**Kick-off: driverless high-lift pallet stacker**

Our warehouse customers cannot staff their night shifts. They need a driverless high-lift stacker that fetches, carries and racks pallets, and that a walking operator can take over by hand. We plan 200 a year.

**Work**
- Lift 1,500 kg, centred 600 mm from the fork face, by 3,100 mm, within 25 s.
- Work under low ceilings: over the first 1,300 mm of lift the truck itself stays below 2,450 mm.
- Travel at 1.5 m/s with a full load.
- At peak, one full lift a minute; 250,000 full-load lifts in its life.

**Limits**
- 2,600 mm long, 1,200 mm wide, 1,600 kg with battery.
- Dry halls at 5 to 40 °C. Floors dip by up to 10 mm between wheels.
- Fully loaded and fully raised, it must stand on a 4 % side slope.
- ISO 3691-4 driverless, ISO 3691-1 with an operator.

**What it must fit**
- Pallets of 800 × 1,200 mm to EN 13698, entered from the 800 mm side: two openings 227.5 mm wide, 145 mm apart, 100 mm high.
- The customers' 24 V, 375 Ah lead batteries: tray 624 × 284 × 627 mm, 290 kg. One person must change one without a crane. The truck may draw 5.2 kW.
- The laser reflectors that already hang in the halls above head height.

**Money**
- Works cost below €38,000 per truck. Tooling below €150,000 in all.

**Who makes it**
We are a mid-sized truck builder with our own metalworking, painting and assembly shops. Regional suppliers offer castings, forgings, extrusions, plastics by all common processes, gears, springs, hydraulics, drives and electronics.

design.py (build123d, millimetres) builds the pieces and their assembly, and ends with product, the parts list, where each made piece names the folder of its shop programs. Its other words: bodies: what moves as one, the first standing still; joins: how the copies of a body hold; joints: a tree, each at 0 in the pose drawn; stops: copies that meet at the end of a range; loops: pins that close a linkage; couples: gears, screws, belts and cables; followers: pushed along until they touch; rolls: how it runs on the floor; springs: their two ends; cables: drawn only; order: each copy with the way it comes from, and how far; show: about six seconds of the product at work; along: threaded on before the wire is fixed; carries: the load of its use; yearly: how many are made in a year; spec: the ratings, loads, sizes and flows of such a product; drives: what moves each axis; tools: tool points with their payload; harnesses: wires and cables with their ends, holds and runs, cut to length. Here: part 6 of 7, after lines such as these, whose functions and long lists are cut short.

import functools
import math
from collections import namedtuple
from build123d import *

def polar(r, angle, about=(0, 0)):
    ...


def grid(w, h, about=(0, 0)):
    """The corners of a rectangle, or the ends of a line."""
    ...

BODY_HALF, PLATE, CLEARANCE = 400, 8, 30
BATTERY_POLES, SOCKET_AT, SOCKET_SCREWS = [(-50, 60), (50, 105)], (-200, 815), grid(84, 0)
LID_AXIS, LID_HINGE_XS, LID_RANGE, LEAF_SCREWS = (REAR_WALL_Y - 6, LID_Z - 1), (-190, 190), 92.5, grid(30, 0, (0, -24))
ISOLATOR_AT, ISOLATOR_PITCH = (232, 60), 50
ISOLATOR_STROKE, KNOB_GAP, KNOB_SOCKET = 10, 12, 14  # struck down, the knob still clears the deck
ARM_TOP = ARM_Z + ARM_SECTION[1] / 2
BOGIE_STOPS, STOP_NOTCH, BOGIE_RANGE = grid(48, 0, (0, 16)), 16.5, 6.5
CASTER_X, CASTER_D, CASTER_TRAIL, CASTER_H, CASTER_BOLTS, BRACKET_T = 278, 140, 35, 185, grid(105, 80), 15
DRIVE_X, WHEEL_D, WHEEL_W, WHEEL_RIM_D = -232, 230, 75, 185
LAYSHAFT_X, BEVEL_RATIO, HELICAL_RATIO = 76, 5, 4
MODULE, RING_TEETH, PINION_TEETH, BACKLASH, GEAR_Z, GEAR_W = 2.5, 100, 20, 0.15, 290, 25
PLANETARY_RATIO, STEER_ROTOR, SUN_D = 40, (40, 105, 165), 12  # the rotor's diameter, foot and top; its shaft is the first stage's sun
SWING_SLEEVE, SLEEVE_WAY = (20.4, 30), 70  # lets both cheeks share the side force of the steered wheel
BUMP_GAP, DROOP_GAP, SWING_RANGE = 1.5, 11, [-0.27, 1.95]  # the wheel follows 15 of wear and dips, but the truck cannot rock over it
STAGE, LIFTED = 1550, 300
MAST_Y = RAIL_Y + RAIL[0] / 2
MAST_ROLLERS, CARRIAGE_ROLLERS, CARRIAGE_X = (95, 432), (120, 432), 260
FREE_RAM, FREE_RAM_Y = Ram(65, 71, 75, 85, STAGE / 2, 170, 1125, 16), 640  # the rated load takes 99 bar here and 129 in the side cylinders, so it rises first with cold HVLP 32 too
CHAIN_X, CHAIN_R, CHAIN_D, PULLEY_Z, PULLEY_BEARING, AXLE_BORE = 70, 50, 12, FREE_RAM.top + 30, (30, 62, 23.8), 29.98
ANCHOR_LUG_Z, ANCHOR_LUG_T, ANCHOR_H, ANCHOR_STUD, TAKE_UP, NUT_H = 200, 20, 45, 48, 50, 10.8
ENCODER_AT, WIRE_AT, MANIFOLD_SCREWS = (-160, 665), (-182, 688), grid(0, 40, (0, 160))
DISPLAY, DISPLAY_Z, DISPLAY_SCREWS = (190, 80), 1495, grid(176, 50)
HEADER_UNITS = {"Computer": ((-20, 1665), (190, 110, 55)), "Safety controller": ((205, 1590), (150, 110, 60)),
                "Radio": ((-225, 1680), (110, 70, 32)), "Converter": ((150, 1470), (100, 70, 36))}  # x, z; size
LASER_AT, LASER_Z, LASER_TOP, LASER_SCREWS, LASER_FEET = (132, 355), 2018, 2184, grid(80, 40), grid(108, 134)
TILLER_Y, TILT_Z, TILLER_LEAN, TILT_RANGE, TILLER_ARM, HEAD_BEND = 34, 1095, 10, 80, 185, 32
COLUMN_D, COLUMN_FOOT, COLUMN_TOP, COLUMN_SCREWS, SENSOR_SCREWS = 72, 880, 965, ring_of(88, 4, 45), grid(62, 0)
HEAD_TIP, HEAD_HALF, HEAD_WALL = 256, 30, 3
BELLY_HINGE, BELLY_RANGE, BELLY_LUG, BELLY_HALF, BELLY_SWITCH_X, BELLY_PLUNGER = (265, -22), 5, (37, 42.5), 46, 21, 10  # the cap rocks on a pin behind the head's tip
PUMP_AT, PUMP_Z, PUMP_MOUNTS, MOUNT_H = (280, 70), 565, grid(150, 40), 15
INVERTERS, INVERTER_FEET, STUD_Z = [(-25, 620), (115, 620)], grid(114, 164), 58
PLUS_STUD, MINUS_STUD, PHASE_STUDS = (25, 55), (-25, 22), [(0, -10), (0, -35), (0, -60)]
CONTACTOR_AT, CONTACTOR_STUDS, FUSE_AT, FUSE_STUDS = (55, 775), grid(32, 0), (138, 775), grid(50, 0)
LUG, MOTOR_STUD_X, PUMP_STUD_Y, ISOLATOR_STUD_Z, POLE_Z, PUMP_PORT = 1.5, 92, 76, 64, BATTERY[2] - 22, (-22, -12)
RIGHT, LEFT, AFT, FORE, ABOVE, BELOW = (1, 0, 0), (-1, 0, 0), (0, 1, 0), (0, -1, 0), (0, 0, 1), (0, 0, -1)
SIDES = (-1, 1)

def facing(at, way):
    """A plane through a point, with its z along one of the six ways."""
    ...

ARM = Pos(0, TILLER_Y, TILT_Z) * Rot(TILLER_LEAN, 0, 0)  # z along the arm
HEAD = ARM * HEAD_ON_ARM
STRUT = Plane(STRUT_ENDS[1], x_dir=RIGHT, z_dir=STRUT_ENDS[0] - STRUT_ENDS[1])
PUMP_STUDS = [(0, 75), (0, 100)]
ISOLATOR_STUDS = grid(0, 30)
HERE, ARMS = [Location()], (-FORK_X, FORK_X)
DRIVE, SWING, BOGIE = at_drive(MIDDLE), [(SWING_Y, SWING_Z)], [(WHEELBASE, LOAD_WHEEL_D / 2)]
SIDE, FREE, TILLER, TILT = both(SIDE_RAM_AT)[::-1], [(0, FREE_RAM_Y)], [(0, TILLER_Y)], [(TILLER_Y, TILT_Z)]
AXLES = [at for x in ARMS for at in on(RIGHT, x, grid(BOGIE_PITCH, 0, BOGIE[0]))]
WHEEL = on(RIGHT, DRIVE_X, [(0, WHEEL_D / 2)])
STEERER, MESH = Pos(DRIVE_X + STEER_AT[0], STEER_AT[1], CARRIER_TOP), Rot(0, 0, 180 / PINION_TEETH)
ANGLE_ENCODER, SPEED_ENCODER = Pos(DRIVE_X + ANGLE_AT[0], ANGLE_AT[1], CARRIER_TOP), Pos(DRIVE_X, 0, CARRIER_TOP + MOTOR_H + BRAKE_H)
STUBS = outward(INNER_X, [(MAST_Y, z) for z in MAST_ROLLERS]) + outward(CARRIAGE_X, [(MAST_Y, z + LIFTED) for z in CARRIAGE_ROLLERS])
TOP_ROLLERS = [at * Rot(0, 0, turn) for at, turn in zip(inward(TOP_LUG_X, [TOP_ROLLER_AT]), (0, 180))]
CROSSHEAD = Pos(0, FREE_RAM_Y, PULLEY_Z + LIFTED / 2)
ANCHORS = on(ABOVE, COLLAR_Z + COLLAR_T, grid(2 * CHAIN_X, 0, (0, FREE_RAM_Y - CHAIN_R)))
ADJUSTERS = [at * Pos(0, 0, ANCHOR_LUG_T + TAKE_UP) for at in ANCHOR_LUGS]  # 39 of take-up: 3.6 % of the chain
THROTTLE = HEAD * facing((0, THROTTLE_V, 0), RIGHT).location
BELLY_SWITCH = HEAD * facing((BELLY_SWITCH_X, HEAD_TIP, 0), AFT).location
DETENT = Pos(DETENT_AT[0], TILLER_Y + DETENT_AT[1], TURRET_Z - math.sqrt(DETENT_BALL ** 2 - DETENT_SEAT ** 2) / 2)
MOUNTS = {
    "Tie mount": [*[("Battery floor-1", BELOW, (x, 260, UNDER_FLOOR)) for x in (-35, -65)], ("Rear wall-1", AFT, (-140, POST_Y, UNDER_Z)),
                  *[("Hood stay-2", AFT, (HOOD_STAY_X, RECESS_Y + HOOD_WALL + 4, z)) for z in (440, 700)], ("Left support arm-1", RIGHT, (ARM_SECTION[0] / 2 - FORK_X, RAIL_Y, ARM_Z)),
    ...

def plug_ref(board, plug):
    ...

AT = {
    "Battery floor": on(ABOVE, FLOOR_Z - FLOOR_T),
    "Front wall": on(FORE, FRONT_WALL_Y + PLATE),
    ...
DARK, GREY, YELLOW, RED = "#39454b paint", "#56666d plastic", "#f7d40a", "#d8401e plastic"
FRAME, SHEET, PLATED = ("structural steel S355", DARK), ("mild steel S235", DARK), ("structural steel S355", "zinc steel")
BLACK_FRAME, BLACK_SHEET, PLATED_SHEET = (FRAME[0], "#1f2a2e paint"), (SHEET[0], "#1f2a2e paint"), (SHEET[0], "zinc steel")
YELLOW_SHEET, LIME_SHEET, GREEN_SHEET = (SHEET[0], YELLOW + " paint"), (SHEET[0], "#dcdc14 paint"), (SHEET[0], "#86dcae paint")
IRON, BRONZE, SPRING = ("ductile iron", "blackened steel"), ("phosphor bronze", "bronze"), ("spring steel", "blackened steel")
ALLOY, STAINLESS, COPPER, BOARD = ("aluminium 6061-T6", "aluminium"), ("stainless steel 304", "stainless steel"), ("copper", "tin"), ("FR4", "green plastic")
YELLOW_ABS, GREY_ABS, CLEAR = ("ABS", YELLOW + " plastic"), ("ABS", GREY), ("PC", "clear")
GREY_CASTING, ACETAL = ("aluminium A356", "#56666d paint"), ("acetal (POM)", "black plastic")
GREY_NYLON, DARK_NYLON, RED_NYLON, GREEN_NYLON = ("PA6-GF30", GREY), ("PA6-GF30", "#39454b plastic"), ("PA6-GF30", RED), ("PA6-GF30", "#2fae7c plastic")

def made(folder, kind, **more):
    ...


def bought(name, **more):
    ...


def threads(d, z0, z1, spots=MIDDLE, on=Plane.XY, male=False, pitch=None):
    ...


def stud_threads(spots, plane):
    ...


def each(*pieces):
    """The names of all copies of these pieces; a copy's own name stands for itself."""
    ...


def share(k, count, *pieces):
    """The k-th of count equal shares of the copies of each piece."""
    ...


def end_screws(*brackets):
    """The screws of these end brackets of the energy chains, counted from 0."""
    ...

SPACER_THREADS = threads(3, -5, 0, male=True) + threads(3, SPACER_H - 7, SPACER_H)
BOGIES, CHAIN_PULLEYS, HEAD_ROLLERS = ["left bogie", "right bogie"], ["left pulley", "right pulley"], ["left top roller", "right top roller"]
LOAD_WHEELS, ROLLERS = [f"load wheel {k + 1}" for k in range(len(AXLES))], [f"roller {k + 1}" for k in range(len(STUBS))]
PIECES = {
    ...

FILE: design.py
    "Right post": made("right_post", SHEET),
    "Post bolt": bought("ISO4017 M12x30"),
    "Post nut": bought("ISO7040 M12"),
    "Mast guard": made("mast_guard", CLEAR),
    "Guard washer": bought("large washer ISO 7094 6.6 x 22 x 2", finish="zinc steel", material="steel"),
    "Guard nut": bought("CLINCH M6"),
    "Guard screw": bought("ISO7380 M6x16"),
    "Head panel": made("head_panel", YELLOW_SHEET),
    "Head panel screw": bought("ISO7380 M4x8"),
    "Header back": made("header_back", SHEET),
    "Header bolt": bought("ISO4017 M8x20"),
    "Header nut": bought("ISO7040 M8"),
    "Console": made("console", SHEET),
    "Header roof": made("header_roof", SHEET),
    "Header floor": made("header_floor", SHEET),
    "Console nut": bought("CLINCH M5"),
    "Console screw": bought("ISO7380 M5x10"),
    "Header cover": made("header_cover", YELLOW_SHEET),
    "Header cover nut": bought("CLINCH M5"),
    "Header cover screw": bought("ISO7380 M5x8"),
    "Computer": bought("fanless vehicle computer 24 V 25 W", finish="aluminium", material="aluminium", grams=1400),
    "Safety controller": bought("safety controller with two relay outputs, encoder bus and scanner bus 24 V 5 W", finish="yellow plastic", material="aluminium", grams=550),
    "Radio": bought("WLAN client 24 V 4 W", finish="aluminium", material="aluminium", grams=300),
    "Converter": bought("isolated DC converter 24 V to 24 V 100 W", finish="aluminium", material="aluminium", grams=400),
    "Header unit screw": bought("ISO4762 M4x10"),
    "Header unit nut": bought("CLINCH M4"),
    "Header board": made("header_board", BOARD),
    "Header board spacer": bought("hexagon spacer M3 x 10, male and female", finish="brass", material="brass", threads=SPACER_THREADS),
    "Header board screw": bought("ISO4762 M3x6"),
    "Display": bought("operator display with keys CANopen 24 V 3 W", finish="#aab4ba plastic", material="ABS", grams=380, threads=threads(4, 0, 7, DISPLAY_SCREWS)),
    "Display glass": bought("operator display with keys CANopen 24 V 3 W", finish="#9fe02a plastic", material="glass", grams=30),
    "Display screw": bought("ISO4762 M4x8"),
    "Start button": bought("illuminated push button 22 mm 24 V", finish="#3fd98a plastic", material="PC", grams=25, threads=threads(22, -30, 0, male=True, pitch=1)),
    "Hold button": bought("illuminated push button 22 mm 24 V", finish="#d9b530 plastic", material="PC", grams=25, threads=threads(22, -30, 0, male=True, pitch=1)),
    "Reset button": bought("illuminated push button 22 mm 24 V", finish="#9cc8f5 plastic", material="PC", grams=25, threads=threads(22, -30, 0, male=True, pitch=1)),
    "Mode button": bought("illuminated push button 22 mm 24 V", finish="#e8f0ee plastic", material="PC", grams=25, threads=threads(22, -30, 0, male=True, pitch=1)),
    "Key switch": bought("key switch 22 mm 24 V 20 A", finish="chrome", material="zinc", grams=60, threads=threads(22, -30, 0, male=True, pitch=1)),
    "Button nut": bought("panel nut M22 x 1", finish="zinc steel", material="steel", threads=threads(22, 0, 5, pitch=1)),
    "Stop button": bought("emergency stop button 40 mm, two NC contacts", finish="yellow plastic", material="PA6", grams=60, threads=threads(22, -18, 0, male=True, pitch=1)),
    "Stop mushroom": bought("emergency stop button 40 mm, two NC contacts", finish=RED, material="PA6", grams=20),
    "Stop button nut": bought("panel nut M22 x 1", finish="zinc steel", material="steel", threads=threads(22, 0, 5, pitch=1)),
    "Flasher": bought("LED side flasher 24 V 1 W", finish="#b85a1c plastic", material="PC", grams=50, threads=threads(12, -14, 0, male=True, pitch=1)),
    "Flasher nut": bought("panel nut M12 x 1", finish="zinc steel", material="steel", threads=threads(12, 0, 6, pitch=1)),
    "Aerial": bought("WLAN rod aerial 2.4 GHz", finish="black plastic", material="ABS", grams=35, threads=threads(12, -14, 0, male=True, pitch=1)),
    "Aerial nut": bought("panel nut M12 x 1", finish="zinc steel", material="steel", threads=threads(12, 0, 4, pitch=1)),
    "Horn": bought("panel sounder 22 mm 24 V, 100 dB", finish="black plastic", material="PC", grams=25, threads=threads(22, -24, 0, male=True, pitch=1)),
    "Horn nut": bought("panel nut M22 x 1", finish="zinc steel", material="steel", threads=threads(22, 0, 5, pitch=1)),
    "Tray floor": made("tray_floor", BLACK_SHEET),
    "Tray band": made("tray_band", BLACK_SHEET),
    "Tray top": made("tray_top", BLACK_SHEET),
    "Tray bolt": bought("ISO4017 M8x16"),
    "Laser bracket": made("laser_bracket", BLACK_SHEET),
    "Navigation laser": bought("navigation laser scanner 360 degrees 24 V 25 W", finish="#8d9c9e paint", material="aluminium", grams=2400, threads=threads(6, 0, 12, LASER_SCREWS)),
    "Laser screw": bought("ISO4762 M6x12"),
    "Beacon bracket": made("beacon_bracket", BLACK_SHEET),
    "Beacon": bought("amber LED beacon 24 V 5 W", finish="#f59a0a plastic", material="PC", grams=280, threads=threads(12, -14, 0, male=True, pitch=1)),
    "Beacon nut": bought("panel nut M12 x 1", finish="zinc steel", material="steel", threads=threads(12, 0, 4, pitch=1)),
    "Lamp frame": made("lamp_frame", BLACK_SHEET),
    "Lamp roof": made("lamp_roof", GREEN_SHEET),
    "Lamp roof screw": bought("ISO7380 M3x6"),
    "Spot lamp": bought("LED floor spot lamp 24 V 6 W", finish="black paint", material="aluminium", grams=600),
    "Lamp screw": bought("ISO4762 M6x16"),
    "Tray screw": bought("ISO4762 M6x10"),
    "Scanner wing": made("scanner_wing", LIME_SHEET),
    "Wing screw": bought("ISO7380 M8x16"),
    "Rear scanner": bought("compact safety laser scanner 24 V 4 W on tilting bracket", finish="black plastic", material="PC", grams=250),
    "Rear scanner screw": bought("ISO4762 M4x8"),
    "Lower hood": made("lower_hood", YELLOW_ABS),
    "Lower hood washer": bought("large washer ISO 7093 6.4 x 18 x 1.6", finish="blackened steel", material="steel"),
    "Lower hood screw": bought("ISO7380 M6x16"),
    "Lower hood nut": bought("CLINCH M6"),
    "Upper hood": made("upper_hood", YELLOW_ABS),
    "Upper hood washer": bought("large washer ISO 7093 6.4 x 18 x 1.6", finish="blackened steel", material="steel"),
    "Upper hood screw": bought("ISO7380 M6x12"),
    "Deck": made("deck", GREY_ABS),
    "Deck washer": bought("large washer ISO 7093 6.4 x 18 x 1.6", finish="blackened steel", material="steel"),
    "Deck screw": bought("ISO7380 M6x12"),
    "Lid hinge": bought("torque hinge 50 x 68, 3 N m", finish="black paint", material="steel", grams=60),
    "Lid hinge leaf": bought("torque hinge 50 x 68, 3 N m", finish="black paint", material="steel", grams=55, threads=threads(5, -5, -1, LEAF_SCREWS)),
    "Lid hinge screw": bought("ISO7380 M5x10"),
    "Battery lid": made("battery_lid", SHEET),
    "Lid screw": bought("ISO7380 M5x8"),
    "Tiller column": made("tiller_column", ALLOY),
    "Column screw": bought("ISO4762 M6x20"),
    "Swivel stop": made("swivel_stop", PLATED),
    "Swivel stop screw": bought("ISO4762 M6x35"),
    "Detent plunger": bought("ball plunger M10, 60 N, with locking patch", finish="blackened steel", material="steel", grams=9, threads=threads(10, -22, 0, male=True)),
    "Detent ball": bought("ball plunger M10, 60 N, with locking patch", finish="steel", material="steel", grams=1),
    "Tiller bearing outer": bought("BEARING 6205"),
    "Tiller bearing inner": bought("BEARING 6205"),
    "Tiller spindle": made("tiller_spindle", BLACK_FRAME),
    "Spindle nut": bought("self-locking shaft nut M25 x 1.5", finish="zinc steel", material="steel", threads=threads(25, 0, 9, pitch=1.5)),
    "Swivel sensor": bought("hollow-shaft angle sensor, two channels, 5 V", finish="black plastic", material="PA6", grams=80),
    "Swivel sensor rotor": bought("hollow-shaft angle sensor, two channels, 5 V", finish="aluminium", material="aluminium", grams=25),
    "Swivel sensor screw": bought("ISO4762 M4x35"),
    "Turret plate": made("turret_plate", BLACK_FRAME),
    "Detent seat": bought("hardened press-fit bush DIN 179 A 4.5 x 8", finish="steel", material="steel"),
    "Swivel lug": made("swivel_lug", BLACK_FRAME),
    "Tilt lug": made("tilt_lug", BLACK_FRAME),
    "Tilt bush": made("tilt_bush", BRONZE),
    "Tilt switch": bought("flat inductive switch 16 x 28 x 10, 24 V, antivalent outputs", finish="black plastic", material="PA6", grams=12),
    "Tilt switch screw": bought("ISO4762 M3x16"),
    "Strut foot pin": bought("ISO2338 6x36"),
    "Turret cover": made("turret_cover", GREY_NYLON),
    "Turret screw": bought("ISO7380 M4x10"),
    "Tiller arm": made("tiller_arm", BLACK_FRAME),
    "Head tongue": made("head_tongue", BLACK_FRAME),
    "Head crossbar": made("head_crossbar", BLACK_FRAME),
    "Tilt pin": bought("ISO2338 12x50"),
    "Tilt stop pin": bought("ISO2338 10x50"),
    "Strut head pin": bought("ISO2338 6x50"),
    "Gas spring": bought("gas spring 8/19, 50 mm stroke, 600 N", finish="black paint", material="steel", grams=70),
    "Gas spring rod": bought("gas spring 8/19, 50 mm stroke, 600 N", finish="chrome", material="steel", grams=35),
    "Arm shroud": made("arm_shroud", DARK_NYLON),
    "Shroud screw": bought("ISO7380 M4x8"),
    "Head back shell": made("head_back_shell", DARK_NYLON),
    "Head front shell": made("head_front_shell", DARK_NYLON),
    "Shell screw": bought("ISO7380 M6x20"),
    "Grip screw": bought("ISO4762 M6x30"),
    "Head screw": bought("TAPPING 4.2x38"),
    "Loop grip": made("loop_grip", GREY_CASTING),
    "Tiller board": made("tiller_board", BOARD),
    "Tiller board screw": bought("TAPPING 2.9x9.5"),
    "Rocker key": bought("lift and lower rocker switch, 22 mm bush", finish=GREY, material="PA6", grams=30, threads=threads(22, -14, 0, male=True, pitch=1)),
    "Belly switch": bought("plunger switch 12 mm, sprung 8 N, changeover", finish="black plastic", material="PA6", grams=6),
    "Belly plunger": bought("plunger switch 12 mm, sprung 8 N, changeover", finish="black plastic", material="POM", grams=1),
    "Belly pin": made("belly_pin", STAINLESS),
    "Horn key": bought("push button 22 mm, short body", finish=GREY, material="PA6", grams=15, threads=threads(22, -14, 0, male=True, pitch=1)),
    "Key nut": bought("panel nut M22 x 1", finish="zinc steel", material="steel", threads=threads(22, 0, 5, pitch=1)),
    "Belly button": made("belly_button", RED_NYLON),
    "Throttle sensor": bought("self-centring throttle sensor, hollow shaft, 5 V", finish="black plastic", material="PA6", grams=25, threads=threads(4, -6, 0, on=facing((0, HEAD_WALL - HEAD_HALF, 0), FORE))),
    "Throttle rotor": bought("self-centring throttle sensor, hollow shaft, 5 V", finish="black plastic", material="PA6", grams=5),
    "Throttle screw": bought("ISO7380 M4x8"),
    "Throttle shaft": made("throttle_shaft", STAINLESS),
    "Throttle wing": made("throttle_wing", GREEN_NYLON),
    "Battery": bought("lead-acid traction battery 24 V 375 Ah in steel tray", finish="#2a2d30 paint", material="steel", grams=290000, threads=stud_threads(BATTERY_POLES, Plane.XY.offset(POLE_Z))),
    "Roller cassette": bought("battery roller 30 x 208 on needle bearings, in a drop-in cassette, 300 kg", finish="zinc steel", material="steel", grams=520),
    "Battery roller": bought("battery roller 30 x 208 on needle bearings, in a drop-in cassette, 300 kg", finish="zinc steel", material="steel", grams=600),
    "Cassette screw": bought("ISO7380 M5x10"),
    "Battery stop": made("battery_stop", PLATED),
    "Battery stop bolt": bought("ISO4017 M10x30"),
    "Battery socket": bought("battery socket SB175 in panel housing", finish=RED, material="PC", grams=220),
    "Socket screw": bought("ISO4762 M6x12"),
    "Rubber mount": bought("anti-vibration mount 30 x 15, M8 stud and nut", finish="black paint", material="steel", grams=40, threads=threads(8, -PLATE, 0, male=True) + threads(8, MOUNT_H - 10, MOUNT_H)),
    "Pump unit": bought("hydraulic power unit 24 V 3 kW 14 L/min with 8 L tank, pressure transducer, check, lowering and 150 bar relief valves", finish="#b8bcb8 paint", material="aluminium", grams=30000, threads=stud_threads(PUMP_STUDS, Plane.XZ.offset(PUMP_STUD_Y))),
    "Pump screw": bought("ISO4762 M8x16"),
    "Controller plate": made("controller_plate", ALLOY),
    "Controller plate screw": bought("ISO4762 M8x16"),
    "Traction controller": bought("three-phase traction controller 24 V 350 A CANopen, with fused 20 A output", finish="black plastic", material="aluminium", grams=1700, threads=stud_threads([PLUS_STUD, MINUS_STUD, *PHASE_STUDS], Plane.XY.offset(STUD_Z))),
    "Pump controller": bought("pump motor controller 24 V 300 A CANopen", finish="black plastic", material="aluminium", grams=1700, threads=stud_threads([PLUS_STUD, MINUS_STUD, *PHASE_STUDS[:2]], Plane.XY.offset(STUD_Z))),
    "Controller screw": bought("ISO4762 M6x16"),
    "Steering controller": bought("steering controller 24 V 40 A CANopen, fused", finish="aluminium", material="aluminium", grams=600),
    "Contactor": bought("main contactor 24 V 250 A with mirror contact", finish="black plastic", material="PA6", grams=650, threads=stud_threads(CONTACTOR_STUDS, Plane.XY.offset(STUD_Z))),
    "Main fuse": bought("fuse 250 A and control fuse 10 A in stud holder", finish="#d8d2c0 plastic", material="PA6", grams=160, threads=stud_threads(FUSE_STUDS, Plane.XY.offset(STUD_Z))),
    "Unit screw": bought("ISO4762 M4x10"),
    "Plus bar": made("plus_bar", COPPER),
    "Minus bar": made("minus_bar", COPPER),
    "Fuse link bar": made("fuse_link_bar", COPPER),
    "Bus bar nut": bought("ISO7040 M8"),
    "Terminal nut": bought("ISO7040 M8"),
    "Motor terminal nut": bought("ISO7040 M8"),
    "Isolator terminal nut": bought("ISO7040 M8"),
    "Pole nut": bought("ISO7040 M8"),
    "Pole boot": bought("insulating boot for M8 battery pole, 50 mm2", finish="black rubber", material="rubber EPDM"),
    "Tie rail": made("tie_rail", PLATED_SHEET),
    "Tie rail screw": bought("ISO4762 M4x8"),
    "Tie mount": bought("adhesive cable-tie mount 20 x 20", finish="black plastic", material="PA6"),
    "Post tie mount": bought("adhesive cable-tie mount 20 x 20", finish="black plastic", material="PA6"),
    "Switch tie mount": bought("adhesive cable-tie mount 20 x 20", finish="black plastic", material="PA6"),
    "Arm tie mount": bought("adhesive cable-tie mount 20 x 20", finish="black plastic", material="PA6"),
    "Turret tie mount": bought("adhesive cable-tie mount 20 x 20", finish="black plastic", material="PA6"),
    "Hose clip": bought("rubber-lined P-clip DIN 3016 16 mm", finish="zinc steel", material="steel", grams=12),
    "Battery cable clip": bought("rubber-lined P-clip DIN 3016 13 mm", finish="zinc steel", material="steel", grams=10),
    "Trunk clip": bought("rubber-lined P-clip DIN 3016 8 mm", finish="zinc steel", material="steel", grams=8),
    "Loom clip": bought("rubber-lined P-clip DIN 3016 12 mm", finish="zinc steel", material="steel", grams=9),
    "Clip screw": bought("ISO7380 M5x10"),
    "Post clip screw": bought("ISO7380 M5x12"),
    "Post clip nut": bought("ISO4032 M5"),
    "Fan": bought("fan 80 mm 24 V 3 W on stand-offs, with a finger guard on each face", finish="black plastic", material="PBT-GF30", grams=110),
    "Fan screw": bought("ISO4762 M4x45"),
    "Interface board": made("interface_board", BOARD),
    "Interface board spacer": bought("hexagon spacer M3 x 10, male and female", finish="brass", material="brass", threads=SPACER_THREADS),
    "Interface board screw": bought("ISO4762 M3x6"),
    "Isolator": bought("emergency disconnect switch 250 A, latching, 10 mm stroke", finish="black plastic", material="PA6", grams=480, threads=threads(5, -10, 0, grid(ISOLATOR_PITCH, 0)) + stud_threads(ISOLATOR_STUDS, facing((0, 0, -ISOLATOR_STUD_Z), BELOW))),
    "Isolator stem": bought("emergency disconnect switch 250 A, latching, 10 mm stroke", finish="blackened steel", material="steel", grams=60),
    "Isolator screw": bought("ISO7380 M5x16"),
    "Isolator knob": bought("push-on knob for emergency disconnect switch", finish=RED, material="PA6", grams=25),
    "Front grommet": bought("rubber grommet 32 x 8", finish="black rubber", material="rubber EPDM"),
    "Rear grommet": bought("rubber grommet 32 x 10", finish="black rubber", material="rubber EPDM"),
    "Header grommet": bought("rubber grommet 44 x 3", finish="black rubber", material="rubber EPDM"),
    "Roof grommet": bought("rubber grommet 32 x 3", finish="black rubber", material="rubber EPDM"),
    "Wing grommet": bought("rubber grommet 24 x 13", finish="black rubber", material="rubber EPDM"),
    "Carriage grommet": bought("rubber grommet 24 x 20", finish="black rubber", material="rubber EPDM"),
    "Rib grommet": bought("rubber grommet 24 x 20", finish="black rubber", material="rubber EPDM"),
    "Beacon grommet": bought("rubber grommet 20 x 3", finish="black rubber", material="rubber EPDM"),
    "Lamp grommet": bought("rubber grommet 20 x 6", finish="black rubber", material="rubber EPDM"),
}

BODIES = {
    "chassis": ["Battery floor-1"],
    **{body: share(k, len(BOGIES), "Bogie link", "Bogie bush", "Load wheel axle", "Axle dowel", "Wheel bearing inner", "Wheel shim") for k, body in enumerate(BOGIES)},
    **{body: share(k, len(LOAD_WHEELS), "Load wheel hub", "Load wheel tyre", "Wheel bearing outer") for k, body in enumerate(LOAD_WHEELS)},
    "caster fork": each("Caster fork"),
    "caster wheel": each("Caster wheel"),
    "carrier": each("Carrier plate", "Carrier cheek", "Carrier web", "Swing bush", "Stop post", "Carrier spring", "Droop washer", "Droop bolt",
        "Slewing outer ring", "Slewing bolt", "Slewing dowel", "Traction motor", "Motor screw", "Brake", "Brake screw", "Steering motor", "Steering motor screw",
        "Angle encoder", "Angle encoder screw", "Speed encoder", "Speed encoder screw", "Motor terminal nut"),
    "steering": each("Slewing inner ring", "Ring gear", "Ring gear screw", "Gearbox case"),
    "drive wheel": each("Gearbox output", "Drive wheel hub", "Drive tyre", "Wheel bolt"),
    "layshaft": each("Gearbox layshaft"),
    "motor rotor": each("Gearbox input", "Traction rotor", "Brake disc", "Speed encoder rotor"),
    "steering pinion": each("Steering shaft", "Steering pinion", "Pinion set screw", "Pinion washer", "Pinion end screw"),
    "steering rotor": each("Steering rotor"),
    "measuring pinion": each("Measuring pinion"),
    "inner mast": each("Inner rail", "Foot crossbar", "Middle crossbar", "Mast head", "Ram shelf", "Shelf gusset", "Ram stay", "Lower loop bar", "Upper loop bar",
        "Side plunger", "Side plunger guide", "Side guide screw", "Free-lift cylinder base", "Free-lift cylinder tube", "Free-lift cylinder neck", "Free-lift gland",
        "Free-lift gland O-ring", "Free-lift rod seal", "Free-lift wiper", "Bleed plug-3", "Free-lift cylinder nut", "Free-lift elbow", "Plunger bolt", "Chain collar", "Collar screw",
        "Chain anchor", "Ram pipe", "Hose union-3", "Pipe saddle-4", "Saddle screw-4", "Mast flag", "Carriage energy chain", "Hose chain end-2", "Lead chain end-2", "Lead chain end-3")
    + end_screws(1, 3, 4) + share(0, 2, "Roller stub", "Roller shim", "Thrust pad", "Roller inner", "Anchor nut", "Anchor lock nut"),
    **{body: share(k, len(ROLLERS), "Roller outer") for k, body in enumerate(ROLLERS)},
    **{body: share(k, len(HEAD_ROLLERS), "Top roller") for k, body in enumerate(HEAD_ROLLERS)},
    "ram": each("Free-lift rod", "Free-lift plunger guide", "Free-lift guide screw", "Crosshead", "Pulley axle", "Crosshead screw",
        "Pulley spacer", "Pulley bearing inner", "Pulley washer", "Pulley bolt", "Chain guard", "Chain guard screw"),
    **{body: share(k, len(CHAIN_PULLEYS), "Pulley bearing outer", "Chain pulley") for k, body in enumerate(CHAIN_PULLEYS)},
    "carriage": each("Carriage plate", "Carriage cheek", "Anchor lug", "Draw-wire lug", "Fork heel", "Fork back", "Fork blade", "Fork nose", "Fork tip sensor",
        "Tip sensor nut", "Load sensor", "Sensor splitter", "Carriage sensor screw", "Fork conduit", "Lead chain end-4", "Carriage grommet", "Chain adjuster", "Adjuster nut")
    + end_screws(5) + share(1, 2, "Roller stub", "Roller shim", "Thrust pad", "Roller inner", "Anchor nut", "Anchor lock nut"),
    "turret": each("Tiller bearing inner", "Tiller spindle", "Spindle nut", "Swivel sensor rotor", "Turret plate", "Detent seat", "Turret tie mount", "Swivel lug", "Tilt lug", "Tilt bush",
        "Tilt switch", "Tilt switch screw", "Strut foot pin", "Turret cover", "Turret screw"),
    "tiller": each("Tiller arm", "Head tongue", "Head crossbar", "Tilt pin", "Tilt stop pin", "Strut head pin", "Arm shroud", "Shroud screw", "Head back shell",
        "Head front shell", "Shell screw", "Grip screw", "Head screw", "Loop grip", "Tiller board", "Tiller board screw", "Rocker key", "Belly switch", "Key nut",
        "Belly pin", "Horn key", "Throttle sensor", "Throttle screw", "Arm tie mount"),
    "belly button": each("Belly button"),
    "belly plunger": each("Belly plunger"),
    "detent ball": each("Detent ball"),
    "gas spring": each("Gas spring"),
    "gas spring rod": each("Gas spring rod"),
    "throttle": each("Throttle rotor", "Throttle shaft", "Throttle wing"),
    "battery lid": each("Battery lid", "Lid hinge leaf", "Lid screw"),
    "isolator": each("Isolator stem", "Isolator knob"),
}


def join(kind, *pairs):
    """Joins the copies of two pieces in their order: one to one, or several to each."""
    joins = []
    for first, second in pairs:
        a, b = each(first), each(second)
        count = max(len(a), len(b))
        joins += [[a[k * len(a) // count], b[k * len(b) // count], kind] for k in range(count)]
    return joins


RAMS = ("Side", "Free-lift")
JOINS = [  # screws in tapped holes and clinch nuts get a medium threadlocker that no join lists
    # MAG fillet welds
    *join("weld", ("Front wall", "Battery floor"), ("Rear wall", "Battery floor"), ("Side plate", "Battery floor"), ("Side plate", "Front wall"), ("Side plate", "Rear wall"),
          ("Window lintel", "Side plate"), ("Window lintel", "Front wall"), ("Window lintel", "Rear wall"),
          ("Skirt corner", "Side plate"), ("Skirt corner", "Skirt front"), ("Sill", "Skirt corner"), ("Sill", "Skirt front"), ("Left nose band", "Skirt front"),
          ("Right nose band", "Skirt front"), ("Step plate", "Left nose band"), ("Step plate", "Right nose band"), ("Step plate", "Skirt front"), ("Hood stay", "Sill"),
          ("Hood tab", "Front wall"), ("Battery guide", "Rear wall"), ("Tiller bridge", "Front wall"), ("Bridge gusset", "Front wall"), ("Bridge gusset", "Tiller bridge"),
          ("Caster bracket", "Front wall"), ("Caster bracket", "Side plate-2"), ("Spring pad", "Front wall"), ("Pad gusset", "Spring pad"), ("Pad gusset", "Front wall"),
          ("Swing lug", "Battery floor"), ("Swing lug", "Rear wall"), ("Left support arm", "Rear wall"), ("Right support arm", "Rear wall"), ("Arm web", "Battery floor"),
          ("Arm web", "Rear wall"), ("Arm web-1", "Left support arm"), ("Arm web-2", "Right support arm"),
          ("Arm rib", "Rear wall"), ("Arm rib-1", "Left support arm"), ("Arm rib-2", "Right support arm"),
          ("Cross member", "Rear wall"), ("Cross member", "Side plate"), ("Cross member-1", "Left support arm"), ("Cross member-2", "Right support arm")),
    *[[cheek, each("Left support arm", "Right support arm")[k // 2], "weld"] for k, cheek in enumerate(each("Wheel cheek"))],
    *join("weld", ("Bumper band", "Bumper plate"), ("Bumper bar", "Bumper plate"), ("Carrier cheek", "Carrier plate"), ("Carrier cheek", "Carrier web"),
          ("Carrier web", "Carrier plate")),
    *join("weld", ("Foot tie", "Outer rail"), ("Middle tie-1", "Outer rail"), ("Middle tie-2", "Outer rail"), ("Top tie", "Outer rail"), ("Mast web", "Middle tie-2"), ("Mast web", "Top tie"),
          ("Mast flange-1", "Foot tie"), ("Mast flange-2", "Middle tie-1"), ("Top roller lug", "Outer rail"), ("Sensor tab", "Outer rail"), ("Mast flag", "Inner rail-1"),
          ("Outer loop bar", "Middle tie-1"), ("Riser bar", "Middle tie-1"), ("Riser bar", "Foot tie"), ("Loop guide", "Foot tie"), ("Loop guide", "Middle tie-1"),
          ("Foot crossbar", "Inner rail"), ("Middle crossbar", "Inner rail"), ("Mast head", "Inner rail"), ("Ram shelf", "Foot crossbar"),
          ("Shelf gusset", "Ram shelf"), ("Shelf gusset", "Foot crossbar"), ("Ram stay", "Middle crossbar"), ("Lower loop bar", "Foot crossbar"), ("Upper loop bar", "Middle crossbar")),
    *[[stub, each("Inner rail", "Carriage cheek")[k // 2], kind] for k, stub in enumerate(each("Roller stub")) for kind in ("press", "weld")],  # bevel welds
    *join("weld", *[(f"{ram} cylinder {end}", f"{ram} cylinder tube") for ram in RAMS for end in ("base", "neck")]),  # a full-penetration bevel weld at the base
    *join("crimp", ("Hose union-1", "Riser pipe"), ("Hose union-2", "Riser pipe"), ("Hose union-3", "Ram pipe"), ("Free-lift elbow", "Ram pipe")),  # cutting rings
    *join("clamp", *[(saddle, "Riser pipe") for saddle in each("Pipe saddle")[:-1]], ("Pipe saddle-4", "Ram pipe")),
    *join("weld", ("Carriage cheek", "Carriage plate"), ("Anchor lug", "Carriage plate"), ("Draw-wire lug", "Carriage plate"), ("Fork heel", "Carriage plate"),
          ("Fork heel", "Fork back"), ("Fork heel", "Fork blade"), ("Fork back", "Fork blade"), ("Fork nose", "Fork blade"), ("Fork heel", "Fork nose")),
    *join("weld", ("Fork conduit", "Fork blade")),  # TIG stitches
    *join("weld", ("Header roof", "Console"), ("Header floor", "Console"), ("Tray band", "Tray floor"), ("Tray top", "Tray band"), ("Turret plate", "Tiller spindle"),
          ("Tilt lug", "Turret plate"), ("Swivel lug", "Turret plate"), ("Head tongue", "Tiller arm"), ("Head crossbar", "Head tongue")),
    *join("press", ("Wheel bearing outer", "Load wheel hub"), ("Axle dowel", "Bogie link"), ("Bogie dowel", "Wheel cheek"), ("Bogie stop", "Wheel cheek"),
          ("Bogie bush", "Bogie link"), ("Swing bush", "Carrier cheek"), ("Slewing dowel", "Carrier plate"), ("Roller inner", "Roller stub"), ("Thrust pad", "Roller stub"),
          ("Pulley bearing outer", "Chain pulley"), ("Pulley bearing inner", "Pulley axle"), ("Pulley axle", "Crosshead"), *[(f"{ram} wiper", f"{ram} gland") for ram in RAMS]),
    *join("press", ("Tiller bearing outer", "Tiller column"), ("Tiller bearing inner", "Tiller spindle"), ("Tilt bush", "Tilt lug"),
          ("Strut foot pin", "Tilt lug"), ("Tilt pin", "Tiller arm"), ("Tilt stop pin", "Tiller arm"),
          ("Strut head pin", "Tiller arm"), ("Belly pin", "Head back shell"), ("Throttle wing", "Throttle shaft")),
    *join("press", ("Swivel sensor rotor", "Tiller spindle"), ("Throttle rotor", "Throttle shaft"), ("Speed encoder rotor", "Traction rotor")),  # slid on and held by the sensors' own clamp rings
    *join("press", ("Gearbox input", "Traction rotor"), ("Brake disc", "Traction rotor")),  # splines of the bought units, drawn plain
    *join("press", ("Isolator knob", "Isolator stem"), ("Pole boot", "Battery")),
    *join("press", ("Detent seat", "Turret plate"), ("Header unit nut", "Header back"), ("Console nut", "Header back"), ("Header cover nut", "Console"), ("Lower hood nut", "Hood stay")),
    *[[nut, each("Left post", "Right post")[k // 2], "press"] for k, nut in enumerate(each("Guard nut"))],
    *[[f"{piece}-{k + 1}", host, "glue"] for piece in MOUNTS for k, (host, _, _) in enumerate(MOUNTS[piece])], *join("glue", ("Arm tie mount", "Tiller arm")),
    *join("rests", ("Battery", "Battery roller")),
]


def hinge(name, on_body, moves, at, axis, **more):
    return {"name": name, "type": "hinge", "on": on_body, "moves": moves, "at": at, "axis": axis, **more}

def slide(name, on_body, moves, at, travel, axis=ABOVE, **more):
    return {"name": name, "type": "slide", "on": on_body, "moves": moves, "at": at, "axis": axis, "range": travel, **more}


STEERING_AXIS = (DRIVE_X, 0, GEAR_Z + GEAR_W + 14)
JOINTS = [
    hinge("suspension", "chassis", "carrier", (DRIVE_X, *SWING[0]), RIGHT, range=SWING_RANGE),
    hinge("steering", "carrier", "steering", STEERING_AXIS, ABOVE, range=[-90, 90]),
    hinge("traction", "steering", "drive wheel", WHEEL[0].position, RIGHT),
    hinge("layshaft", "steering", "layshaft", (DRIVE_X + LAYSHAFT_X, 0, WHEEL_D), ABOVE),
    hinge("motor rotor", "steering", "motor rotor", (DRIVE_X, 0, GEAR_Z), ABOVE),  # runs in the motor on the carrier too, on the same axis
    hinge("steering pinion", "carrier", "steering pinion", STEERER.position, ABOVE),
    hinge("steering rotor", "carrier", "steering rotor", STEERER.position, ABOVE),
    hinge("measuring pinion", "carrier", "measuring pinion", ANGLE_ENCODER.position, ABOVE),
    slide("mast lift", "chassis", "inner mast", (0, MAST_Y, MAST_ROLLERS[1]), [0, STAGE]),
    slide("free lift", "inner mast", "carriage", (0, MAST_Y, CARRIAGE_ROLLERS[1]), [-LIFTED, STAGE - LIFTED]),
    slide("free-lift ram", "inner mast", "ram", CROSSHEAD.position, [-LIFTED / 2, (STAGE - LIFTED) / 2]),
    *[hinge(body, "ram", body, at.position, RIGHT) for body, at in zip(CHAIN_PULLEYS, AT["Chain pulley"])],
    *[hinge(body, "inner mast" if k < 4 else "carriage", body, AT["Roller outer"][k].position, RIGHT) for k, body in enumerate(ROLLERS)],
    *[hinge(body, "chassis", body, at.position, RIGHT) for body, at in zip(HEAD_ROLLERS, AT["Top roller"])],
    hinge("caster swivel", "chassis", "caster fork", (CASTER_X, 0, CASTER_H - 24), ABOVE),
    hinge("caster wheel", "caster fork", "caster wheel", AT["Caster wheel"][0].position, RIGHT),
    *[hinge(body, "chassis", body, (x, *BOGIE[0]), RIGHT, range=[-BOGIE_RANGE, BOGIE_RANGE]) for body, x in zip(BOGIES, ARMS)],
    *[hinge(body, BOGIES[k // 2], body, AXLES[k].position, RIGHT) for k, body in enumerate(LOAD_WHEELS)],
    hinge("tiller swivel", "chassis", "turret", (*TILLER[0], COLUMN_TOP), ABOVE, range=[-90, 90], holds_by=["Detent ball-1", "Detent seat-1"]),  # 3.7 N m keep the parked tiller centred
    slide("detent", "chassis", "detent ball", DETENT.position, [-2, 0]),
    hinge("tiller tilt", "turret", "tiller", ARM.position, RIGHT, range=[0, TILT_RANGE], holds_by="hand"),  # let go, the gas spring stands it up: 16 N m against 11
    hinge("gas spring", "tiller", "gas spring", STRUT.origin, RIGHT),
    slide("gas spring rod", "gas spring", "gas spring rod", STRUT.origin, [-45, 0], STRUT.z_dir, holds_by=["Gas spring-1", "Gas spring rod-1"]),  # the gas pushes it out; it has no lock
    hinge("throttle", "tiller", "throttle", THROTTLE.position, RIGHT, range=[-30, 30], holds_by="hand"),  # let go, the sensor's spring centres it
    hinge("belly button", "tiller", "belly button", AT["Belly pin"][0].position, RIGHT, range=[0, BELLY_RANGE], holds_by="hand"),
    slide("belly plunger", "tiller", "belly plunger", BELLY_SWITCH.position, [-2.5, 0], Plane(BELLY_SWITCH).z_dir),
    hinge("battery lid", "chassis", "battery lid", (0, *LID_AXIS), LEFT, range=[0, LID_RANGE], holds_by=["Lid hinge-1", "Lid hinge leaf-1"]),  # opened for the charging plug
    slide("isolator", "chassis", "isolator", AT["Isolator"][0].position, [-ISOLATOR_STROKE, 0], holds_by=["Isolator-1", "Isolator stem-1"]),  # the switch latches on and off
]

STOPS = [{"joint": joint, "at": at, "between": between} for joint, at, *between in [
    ("suspension", SWING_RANGE[1], "Droop washer-1", "Spring pad-1"), ("suspension", SWING_RANGE[0], "Stop post-1", "Spring pad-1"),
    *[(body, side * BOGIE_RANGE, f"Bogie stop-{4 * k + n + 1}", f"Bogie link-{2 * k + 1}") for k, body in enumerate(BOGIES) for n, side in enumerate(SIDES)],
    ("mast lift", 0, "Mast head-1", "Outer rail-1"), ("mast lift", STAGE, "Side plunger guide-1", "Side gland-1"),
    ("free lift", -LIFTED, "Carriage plate-1", "Right support arm-1"), ("free-lift ram", (STAGE - LIFTED) / 2, "Free-lift plunger guide-1", "Free-lift gland-1"),
    ("tiller swivel", 90, "Swivel lug-1", "Swivel stop-1"), ("tiller swivel", -90, "Swivel lug-1", "Swivel stop-1"),
    ("tiller tilt", 0, "Tilt stop pin-1", "Tilt lug-1"), ("tiller tilt", TILT_RANGE, "Tilt stop pin-1", "Tilt lug-1"),
    ("throttle", -30, "Throttle rotor-1", "Throttle sensor-1"), ("throttle", 30, "Throttle rotor-1", "Throttle sensor-1"),
    ("belly button", 0, "Belly button-1", "Head back shell-1"), ("belly button", BELLY_RANGE, "Belly button-1", "Head front shell-1"),
    *[("isolator", at, "Isolator stem-1", "Isolator-1") for at in (-ISOLATOR_STROKE, 0)],
    ("battery lid", 0, "Battery lid-1", "Side plate-1"), ("battery lid", LID_RANGE, "Battery lid-1", "Mast guard-1")]]

COUPLES = [
    *[{"follows": pinion.lower(), "drive": "steering", "ratio": -RING_TEETH / PINION_TEETH, "between": each(pinion, "Ring gear")} for pinion in ("Steering pinion", "Measuring pinion")],
    {"follows": "steering rotor", "drive": "steering pinion", "ratio": PLANETARY_RATIO, "between": ["Steering rotor-1", "Steering shaft-1"], "unit": True},
    {"follows": "layshaft", "drive": "traction", "ratio": BEVEL_RATIO, "between": ["Gearbox layshaft-1", "Gearbox output-1"], "unit": True},
    {"follows": "motor rotor", "drive": "layshaft", "ratio": -HELICAL_RATIO, "between": ["Gearbox input-1", "Gearbox layshaft-1"], "unit": True},
    {"follows": "free lift", "drive": "free-lift ram", "ratio": 2, "cable": True},
]


def lift_chain(x):
    """A leaf chain LH0844 from the cylinder's collar over a pulley to the carriage, drawn round."""
    centre = (FREE_RAM_Y, CROSSHEAD.position.Z)
    over = [["ram", (x, *polar(CHAIN_R, angle, centre)), (0, *polar(1, angle - 90))] for angle in (180, 135, 90, 45, 0)]
    return {"d": CHAIN_D - 0.4, "finish": "blackened steel", "through": [["inner mast", (x, FREE_RAM_Y - CHAIN_R, ANCHORS[0].position.Z + ANCHOR_H - 6), ABOVE], *over,
                                                                        ["carriage", (x, FREE_RAM_Y + CHAIN_R, ADJUSTERS[0].position.Z + ANCHOR_H - 6), BELOW]]}


DRAW_WIRE = {"d": 1, "finish": "steel", "through": [["chassis", (*WIRE_AT, ARM_TOP + 74), ABOVE], ["carriage", (*WIRE_AT, ANCHOR_LUG_Z + LIFTED + 4), ABOVE]]}


# ---------------------------------------------------------------- order of assembly
def first(*pieces):
    return {"put": each(*pieces)}


def put(way, travel, *pieces):
    return {"put": each(*pieces), "from": way, "travel": travel}


def lead(path, *pieces):
    return {"put": each(*pieces), "path": path}


def along_axis(travel, *pieces):
    """Steps that bring screws, nuts and the like in along their own axes, one for each piece and direction."""
    steps = {}
    for copy in each(*pieces):
        piece, _, number = copy.rpartition("-")
        way = tuple(round(c * math.copysign(1, travel), 5) + 0 for c in Plane(AT[piece][int(number) - 1]).z_dir)
        steps.setdefault((piece, way), []).append(copy)
    return [put(way, abs(travel), *names) for (_, way), names in steps.items()]


def group(name, *steps):
    return {"group": name, "steps": list(steps)}


def load_wheel(k):
    n, left, right = k + 1, 2 * k + 1, 2 * k + 2
    return group(LOAD_WHEELS[k], first(f"Load wheel hub-{n}", f"Load wheel tyre-{n}"), put(LEFT, 20, f"Wheel bearing inner-{left}", f"Wheel bearing outer-{left}"),
                 put(RIGHT, 20, f"Wheel bearing inner-{right}", f"Wheel bearing outer-{right}"), put(RIGHT, 100, f"Load wheel axle-{n}"), *along_axis(10, *share(k, 4, "Wheel shim")))


def bushed_link(n):
    return group(f"bushed link {n}", first(f"Bogie link-{n}"), *along_axis(-15, f"Bogie bush-{n}"))


def bogie(k):
    links = [f"@bushed link {2 * k + n}" for n in (1, 2)]
    return group(BOGIES[k], first(links[0]), *[put(RIGHT, 10, "@" + wheel) for wheel in LOAD_WHEELS[2 * k:2 * k + 2]], put(RIGHT, 10, links[1]),
                 put(ABOVE, 50, *share(k, 2, "Axle dowel")))


def cylinder(ram, n, rod, length, *last):
    part = lambda name: f"{ram} {name}-{n}"
    return [group(part("head"), first(part("gland")), put(BELOW, 12, part("gland O-ring")), put(ABOVE, 30, part("rod seal")), put(ABOVE, 8, part("wiper"))),
            group(part("guided rod"), first(part(rod)), put(BELOW, 5, part("plunger guide")), put(BELOW, 50, part("guide screw"))),
            group(part("cylinder"), first(part("cylinder tube")), put(BELOW, 12, part("cylinder base")), put(ABOVE, 45, part("cylinder neck")),
                  put(ABOVE, length, "@" + part("guided rod")), put(ABOVE, 280, "@" + part("head")), *last)]


def rollers(*numbers):
    return [put(Plane(STUBS[n - 1]).z_dir, 30, *[f"{part}-{n}" for part in parts]) for n in numbers for parts in (["Roller inner", "Roller outer"], ["Roller shim"], ["Thrust pad"])]


ALONG_ARM, UNDER_HEAD = Plane(ARM).z_dir, Plane(HEAD).z_dir
ORDER = [
    # chassis weldment
    first("Battery floor"), put(BELOW, 20, "Arm web"), put(AFT, 20, "Rear wall"), put(BELOW, 80, "Swing lug"), put(BELOW, 80, "Left support arm", "Right support arm"),
    put(ABOVE, 70, "Wheel cheek"), put(AFT, 20, "Arm rib", "Cross member"), put(FORE, 20, "Front wall"), put(FORE, 20, "Spring pad", "Caster bracket", "Hood tab"), put(ABOVE, 20, "Pad gusset"),
    put(ABOVE, 20, "Tiller bridge"), put(FORE, 160, "Bridge gusset"), put(RIGHT, 800, "Battery guide"), put(ABOVE, 170, "Window lintel"),
    put(LEFT, 20, "Side plate-1"), put(RIGHT, 20, "Side plate-2"),
    put(FORE, 20, "Skirt corner"), put(FORE, 20, "Skirt front"), put(FORE, 300, "Sill"), put(FORE, 20, "Left nose band", "Right nose band"), put(ABOVE, 20, "Step plate"),
    put(ABOVE, 20, "Hood stay"), put(AFT, 30, "Lower hood nut"), put(FORE, 20, "Front grommet"), put(AFT, 20, "Rear grommet"),
    *along_axis(30, "Rib grommet", *each("Tie mount")[:3], "Hose clip", "Battery cable clip", "Clip screw"),
    *[lead([Vector(way) * 20, (0, 0, 500)], f"Tie mount-{k + 1}") for k, (_, way, _) in enumerate(MOUNTS["Tie mount"]) if k >= 3],
    put(ABOVE, 850, "Roller cassette", "Battery roller"), *along_axis(30, "Cassette screw"),
    # load wheels, caster and bumper
    *[load_wheel(k) for k in range(4)], *[bushed_link(k + 1) for k in range(4)], bogie(0), bogie(1), *along_axis(-20, "Bogie stop"), *[put(BELOW, 100, "@" + name) for name in BOGIES],
    put(LEFT, 130, "Bogie pin-1"), put(RIGHT, 130, "Bogie pin-2"), put(ABOVE, 60, "Bogie dowel"),
    *[put(BELOW, 200, shim) for shim in each("Caster shim")], put(BELOW, 200, "Caster plate", "Caster fork", "Caster wheel"), *along_axis(180, "Caster bolt"),
    group("front scanner", first("Front scanner", "Scanner window"), put(AFT, 20, "Scanner bracket"), *along_axis(80, "Scanner screw")),
    put(BELOW, 280, "@front scanner"), *along_axis(200, "Scanner bracket screw"),
    group("bumper", first("Bumper plate"), put(BELOW, 20, "Bumper bar"), put(BELOW, 20, "Bumper band")), put(BELOW, 130, "@bumper"), *along_axis(30, "Bumper bolt"),
    # pump and controllers
    *along_axis(20, *each("Rubber mount")[:4]), lead([(0, 0, 140), (0, -500, 0)], *each("Rubber mount")[4:]), lead([(0, -90, 0), (-280, 0, 0), (0, 0, 115), (0, -500, 0)], "Pump unit"),
    lead([(0, -30, 0), (0, 0, 60), (0, -450, 0)], *each("Pump screw")[:4]), lead([(0, 0, 125), (0, -400, 0)], "Pump screw-5"),
    group("controllers", first("Controller plate"), put(FORE, 20, "Traction controller", "Pump controller", "Steering controller", "Contactor", "Main fuse", "Fan", "Interface board spacer"),
          *along_axis(70, "Controller screw", "Unit screw", "Fan screw", "Interface board", "Interface board screw", "Plus bar", "Minus bar", "Fuse link bar", "Bus bar nut",
                      "Tie rail", "Tie rail screw")),
    lead([(0, -140, 0), (-46, 0, 0), (0, -500, 0)], "@controllers"), lead([(0, -110, 0), (-40, 0, 0), (0, -400, 0)], "Controller plate screw"),
    put(AFT, 40, "Battery socket", "Manifold"), *along_axis(50, "Socket screw", "Manifold screw"), put(ABOVE, 20, "Height encoder"), *along_axis(80, "Encoder screw"),
    lead([(0, 0, -42), (0, -400, 0)], "Isolator", "Isolator stem"), *along_axis(20, "Isolator screw"),
    # drive unit
    group("steered gearbox", first("Gearbox case", "Gearbox output", "Gearbox layshaft", "Gearbox input"), put(ABOVE, 20, "Ring gear"),
          put(ABOVE, 20, "Slewing inner ring", "Slewing outer ring"), *along_axis(70, "Ring gear screw"),
          put(LEFT, 180, "Drive wheel hub", "Drive tyre"), *along_axis(60, "Wheel bolt")),
    group("drive unit", first("Carrier plate"), put(BELOW, 20, "Carrier cheek"), put(AFT, 20, "Carrier web"),
          *along_axis(-40, "Swing bush", "Slewing dowel"),
          put(ABOVE, 90, "Steering motor", "Steering rotor", "Steering shaft"), *along_axis(240, "Steering motor screw"), put(BELOW, 320, "@steered gearbox"), *along_axis(50, "Slewing bolt"),
          put(BELOW, 50, "Steering pinion"), *along_axis(50, "Pinion washer", "Pinion end screw", "Pinion set screw"),
          put(RIGHT, 60, "Angle encoder", "Measuring pinion"), *along_axis(70, "Angle encoder screw"), put(ABOVE, 100, "Traction motor", "Traction rotor"), *along_axis(300, "Motor screw"),
          put(ABOVE, 80, "Brake", "Brake disc"), put(ABOVE, 30, "Speed encoder", "Speed encoder rotor"), *along_axis(200, "Brake screw", "Speed encoder screw", "Stop post", "Carrier spring")),
    lead([(0, -SLEEVE_WAY, 0), (220, 0, 0), (0, 0, -200)], "Swing sleeve"),
    put(BELOW, 700, "@drive unit"), put(BELOW, 130, "Swing shim"), lead([(288, 0, 0), (0, -290, 0), (0, 0, -200)], "Swing pin"),
    *[lead([(25, 0, 0), (0, 0, -200)], piece) for piece in ("Pin keeper", "Keeper bolt")],
    *[lead([(0, 0, 200), (0, -450, 0)], piece) for piece in ("Droop washer", "Droop bolt")],
    lead([(90, 0, 0), (0, -400, 0)], "Motor terminal nut"), lead([(0, 0, -25), (0, -400, 0)], "Isolator terminal nut"), lead([(0, -25, 0), (-25, 0, 0), (0, -400, 0)], "Terminal nut"),
    # portal
    *[group(post.lower(), first(post), *along_axis(10, *share(k, 2, "Guard nut"))) for k, post in enumerate(("Left post", "Right post"))],
    put(AFT, 200, "@left post"), put(AFT, 200, "@right post"),
    *[lead([(0, -40, 0), (60 * side, 0, 0), (0, 0, 300)], *share(k, 2, "Post bolt")) for k, side in enumerate(SIDES)], *along_axis(40, "Post nut", "Post tie mount", "Switch tie mount"),
    *along_axis(20, "Post clip screw", "Trunk clip", "Loom clip", "Post clip nut"),
    put(LEFT, 30, "Stop button-1", "Stop mushroom-1"), put(RIGHT, 30, "Stop button-2", "Stop mushroom-2"), *along_axis(30, "Stop button nut"),
    put(LEFT, 20, "Scanner wing-1"), put(RIGHT, 20, "Scanner wing-2"), *along_axis(20, "Wing grommet"), *along_axis(80, "Wing screw", "Rear scanner", "Rear scanner screw"),
    group("header electronics", first("Header back"), *along_axis(10, "Header unit nut", "Console nut"), put(FORE, 20, *HEADER_UNITS, "Header board spacer", "Header grommet"),
          *along_axis(70, "Header unit screw", "Header board", "Header board screw")),
    put(FORE, 50, "@header electronics"), *along_axis(40, "Header bolt", "Header nut"),
    # mast
    *[step for n in (1, 2) for step in cylinder("Side", n, "plunger", 1750, *along_axis(20, f"Bleed plug-{n}"))],
    *cylinder("Free-lift", 1, "rod", 950, put(BELOW, 950, "Chain collar"), put(ABOVE, 100, "Collar screw"), *along_axis(20, "Bleed plug-3")),
    group("left pulley", first("Chain pulley-1"), put(LEFT, 30, "Pulley bearing inner-1", "Pulley bearing outer-1")),
    group("right pulley", first("Chain pulley-2"), put(RIGHT, 30, "Pulley bearing inner-2", "Pulley bearing outer-2")),
    group("crosshead", first("Crosshead"), put(RIGHT, 140, "Pulley axle"), *along_axis(40, "Pulley spacer"), put(LEFT, 40, "@left pulley"), put(RIGHT, 40, "@right pulley"),
          *along_axis(30, "Pulley washer", "Pulley bolt")),
    *[group(f"adjuster {n}", first(f"Chain adjuster-{n}"), put(BELOW, 70, f"Adjuster nut-{n}")) for n in (1, 2)],
    group("ram pipe", first("Ram pipe"), *along_axis(20, "Hose union-3")), group("riser pipe", first("Riser pipe"), *along_axis(20, "Hose union-1", "Hose union-2")),
    group("carriage", first("Carriage plate"), put(FORE, 20, "Carriage cheek", "Anchor lug", "Draw-wire lug"), *along_axis(20, *share(1, 2, "Roller stub")),
          put(AFT, 40, "Fork heel"), put(ABOVE, 560, "Fork back"), put(AFT, 1200, "Fork blade"), put(BELOW, 70, "Fork nose", "Fork conduit"), *rollers(5, 6, 7, 8),
          put(ABOVE, 60, "@adjuster 1"), put(ABOVE, 60, "@adjuster 2"), *along_axis(-40, *share(1, 2, "Anchor nut", "Anchor lock nut")),
          *along_axis(45, "Fork tip sensor", "Tip sensor nut", "Load sensor", "Sensor splitter", "Lead chain end-4", *end_screws(5), "Carriage grommet", "Carriage sensor screw")),
    group("inner mast", first("Foot crossbar"), put(AFT, 20, "Inner rail", "Ram shelf"), put(ABOVE, 50, "Shelf gusset", "Lower loop bar"), put(FORE, 20, "Middle crossbar"),
          put(AFT, 20, "Ram stay", "Mast flag"), put(ABOVE, 20, "Upper loop bar", "Mast head"), *along_axis(20, *share(0, 2, "Roller stub")), *rollers(1, 2, 3, 4),
          lead([(0, 0, 680), (0, 300, 0)], "@Free-lift cylinder-1"), *along_axis(80, "Free-lift cylinder nut", "Free-lift elbow"),
          lead([(130, 0, 0), (0, 250, 0)], "@ram pipe"), *along_axis(20, "Pipe saddle-4", "Saddle screw-4", "Hose chain end-2", "Lead chain end-2", *end_screws(1, 3)),
          put(ABOVE, 60, "Chain anchor"), *along_axis(-40, *share(0, 2, "Anchor nut", "Anchor lock nut")),
          put(ABOVE, 60, "@crosshead"), *along_axis(90, "Crosshead screw", "Chain guard", "Chain guard screw"), put(BELOW, 950, "@carriage"),
          lead([(-30, 1, 0), (0, 0, 680), (0, 300, 0)], "Carriage energy chain", "Lead chain end-3"), *along_axis(20, *end_screws(4))),
    group("mast", first("Foot tie"), put(AFT, 20, "Outer rail"), put(FORE, 20, "Middle tie", "Top tie"), *[put(FORE, 40, web) for web in each("Mast web")], put(ABOVE, 20, "Outer loop bar"), put(FORE, 40, "Riser bar"),
          put(AFT, 20, "Loop guide", "Top roller lug", "Sensor tab"), put(FORE, 20, "Mast flange"),
          put(AFT, 250, "@riser pipe"), *along_axis(20, *each("Pipe saddle")[:-1], *each("Saddle screw")[:-1]),
          put(ABOVE, 1650, "@Side cylinder-1"), put(ABOVE, 1650, "@Side cylinder-2"), *along_axis(40, "Side cylinder nut", "Side elbow"),
          *along_axis(30, "Mast switch", "Mast switch nut"), put(ABOVE, 2050, "@inner mast"), lead([(0, 0, -5), (-45, 0, 0), (0, 0, -1050)], "Hose energy chain", "Hose chain end-1"),
          put(BELOW, 1050, "Mast energy chain", "Lead chain end-1"), *along_axis(20, *end_screws(0, 2)), *along_axis(50, "Plunger bolt"),
          *[put(Plane(at).z_dir, 50, *share(k, 2, "Top roller stud", "Top roller")) for k, at in enumerate(TOP_ROLLERS)], *along_axis(30, "Top roller nut")),
    lead([(0, 24, 0), (0, 0, 130), (0, 1500, 0)], "@mast"), *along_axis(50, "Mast bolt"),
    *along_axis(30, "Mast guard", "Guard washer", "Guard screw"), put(FORE, 160, "Head panel"), *along_axis(20, "Head panel screw"),
    # console and top tray
    group("console", first("Console"), *along_axis(10, "Header cover nut"),
          put(ABOVE, 20, "Header roof"), put(BELOW, 20, "Header floor"), put(ABOVE, 20, "Roof grommet-1"), put(FORE, 40, "Display", "Display glass"),
          *along_axis(40, "Display screw", "Start button", "Hold button", "Reset button", "Mode button", "Key switch", "Button nut", "Flasher", "Flasher nut", "Aerial", "Aerial nut", "Horn", "Horn nut")),
    put(FORE, 220, "@console"), *along_axis(20, "Console screw"),
    group("laser", first("Laser bracket"), *along_axis(20, "Navigation laser"), *along_axis(90, "Laser screw")),
    group("beacon", first("Beacon bracket"), *along_axis(30, "Beacon", "Beacon nut")),
    group("tray", first("Tray band"), put(BELOW, 80, "Tray floor"), put(ABOVE, 20, "Tray top"), *along_axis(-20, "Roof grommet-2"),
          *along_axis(20, "Beacon grommet", "Lamp grommet"), put(ABOVE, 20, "@laser"), put(ABOVE, 20, "@beacon"),
          *along_axis(200, "Tray screw", "Lamp frame", "Spot lamp", "Lamp screw", "Lamp roof"), *along_axis(20, "Lamp roof screw")),
    put(ABOVE, 250, "@tray"), *along_axis(120, "Tray bolt"),
    # deck and tiller
    group("column", first("Tiller column"), put(BELOW, 20, "Tiller bearing inner-1", "Tiller bearing outer-1"),
          put(ABOVE, 20, "Tiller bearing inner-2", "Tiller bearing outer-2")),
    put(ABOVE, 70, "@column"), *along_axis(40, "Column screw", "Swivel stop", "Swivel stop screw"), put(ABOVE, 20, "Detent plunger", "Detent ball"),
    *along_axis(140, "Deck", "Deck washer", "Deck screw", "Isolator knob"),
    group("keys", first("Head front shell"), *along_axis(30, "Rocker key", "Key nut-1", "Key nut-2")),
    group("tiller arm", first("Tiller arm"), put(Plane(HEAD).y_dir, 60, "Head tongue"), put(-UNDER_HEAD, 20, "Head crossbar"), *along_axis(50, "Arm tie mount"),
          put(-UNDER_HEAD, 60, "Head back shell"), *along_axis(40, "Shell screw", "Tiller board", "Tiller board screw", "Horn key", "Key nut-3"), put(UNDER_HEAD, 40, "Belly switch", "Belly plunger"),
          put(UNDER_HEAD, 40, "Throttle sensor", "Throttle rotor"), *along_axis(20, "Throttle screw"), put(RIGHT, 170, "Throttle shaft"), *along_axis(70, "Throttle wing"),
          put(LEFT, 90, "Loop grip-1"), put(RIGHT, 90, "Loop grip-2"), *along_axis(40, "Grip screw"),
          put(UNDER_HEAD, 50, "@keys"), *along_axis(60, "Head screw"), put(UNDER_HEAD, 70, "Belly button"), put(RIGHT, 260, "Belly pin"),
          put(-ALONG_ARM, 250, "Arm shroud"), *along_axis(20, "Shroud screw"), put(-ALONG_ARM, 220, "Gas spring", "Gas spring rod"), put(RIGHT, 90, "Strut head pin", "Tilt stop pin")),
    group("tiller", first("Tiller spindle"), put(ABOVE, 20, "Turret plate"), put(ABOVE, 20, "Tilt lug"), put(BELOW, 20, "Swivel lug", "Detent seat"),
          lead([(-1, 0, 0), (0, 40, 0)], "Turret tie mount"), put(LEFT, 20, "Tilt switch"), *along_axis(20, "Tilt switch screw"), put(ABOVE, 170, "Turret cover"),
          *along_axis(20, "Turret screw"), *along_axis(-12, "Tilt bush"), lead([(0, -1, 6), (0, -20, 100)], "@tiller arm"), put(RIGHT, 60, "Tilt pin", "Strut foot pin")),
    put(ABOVE, 140, "@tiller"), *along_axis(40, "Spindle nut"), put(BELOW, 40, "Swivel sensor", "Swivel sensor rotor"), *along_axis(40, "Swivel sensor screw"),
    # battery and covers
    put(RIGHT, 750, "Battery"), put(LEFT, 100, "Battery stop-2"), put(RIGHT, 100, "Battery stop-1"),
    *[lead([(0, 0, 40), (100 * side, 0, 0)], *share(k, 2, "Battery stop bolt")) for k, side in enumerate(SIDES)],
    *[lead([(0, 0, 250), (450, 0, 0)], piece) for piece in ("Pole nut", "Pole boot")], put(FORE, 30, "Lid hinge", "Lid hinge leaf"), *along_axis(50, "Lid hinge screw"), *along_axis(80, "Battery lid", "Lid screw"),
    put(FORE, 80, "Header cover"), *along_axis(20, "Header cover screw"),
    put(FORE, 450, "Lower hood"), *along_axis(50, "Lower hood washer", "Lower hood screw"), lead([(0, -40, 2), (0, -600, 40)], "Upper hood"), *along_axis(20, "Upper hood washer", "Upper hood screw"),
]


# ---------------------------------------------------------------- wiring and hoses
CUT_LENGTHS = {  # free length of each stretch between two ends or holds
    "Battery lead": [31, 180, 295], "Fuse feed": [108], "Main minus": [300], "Phase U": [170], "Phase V": [170], "Phase W": [170], "Pump motor 1": [210],
    "Pump motor 2": [210], "Motor sensor lead": [210], "Steering supply": [165], "Steering motor lead": [335], "Steering encoder lead": [380],
    "Speed encoder lead": [330], "Control supply": [95, 204, 80, 175], "Steering lead": [115], "Traction lead": [100, 135], "Pump lead": [100, 120],
    "Brake lead": [100, 240, 210], "Fan lead": [100, 225, 95], "Contactor lead": [100, 215, 80], "Valve lead": [100, 190], "Trunk lead": [97, 245, 960, 256, 420],
    "Tiller lead": [100, 225, 398, 168, 245], "Left rocker lead": [110], "Right rocker lead": [110], "Converter lead": [180], "Computer lead": [180], "Radio lead": [200],
    "Safety lead": [250], "Radio link": [280], "Left rear scanner lead": [240, 251, 231, 231, 250, 695], "Left stop lead": [195, 725],
    "Right rear scanner lead": [240, 251, 231, 231, 250, 300], "Right stop lead": [185, 325], "Start lead": [230], "Hold lead": [215], "Reset lead": [205],
    "Mode lead": [290], "Key switch lead": [280], "Display lead": [210], "Left flasher lead": [270], "Right flasher lead": [405], "Aerial lead 1": [180],
    "Aerial lead 2": [595], "Tray loom": [375, 370, 360, 280, 111, 575, 510, 205, 205],
    "Forks lead": [420, 320, 295, 296, 281, 151, 170, 968, 73, 530, 181, 165, 968, 490], "Fork tip lead 1": [195, 890, 380],
    "Fork tip lead 2": [195, 890, 380], "Load sensor lead": [165], "Side hose 1": [315], "Side hose 2": [315], "Free-lift hose": [38, 1161, 38],
    "Main plus": [285, 141, 190], "Pressure lead": [220], "Swivel lead": [100, 220, 165], "Throttle lead": [110], "Belly lead": [135], "Horn key lead": [85],
    "Tilt lead": [90, 210, 350], "Safety loom": [360, 345, 410, 261, 985, 258, 315, 115, 145, 140], "Horn lead": [115], "Encoder lead": [420, 385, 140],
    "Pressure hose": [750, 176, 104], "Feed hose": [163], "Left mast switch lead": [165, 340, 231, 231, 340, 720], "Right mast switch lead": [170, 165, 231, 231, 340, 305],
}
COLOURS = ["brown", "blue", "white", "black", "yellow", "green", "grey", "pink"]


def plug(board, name, **more):
    return {"board": board + "-1", "ref": plug_ref(board, name), "keyed": "by housing and pin count; like ones are labelled", **more}


def end(copy, by, at, out, **more):
    return {"on": each(copy)[0], "by": by, "at": at, "out": out, **more}


def lug(copy, nut, k, out, room=LUG):
    """A ring terminal under the k-th of these nuts."""
    seat = Plane(AT[nut][k]).offset(-room)
    return end(copy, "ring M8", seat.origin, out, row=seat.z_dir)
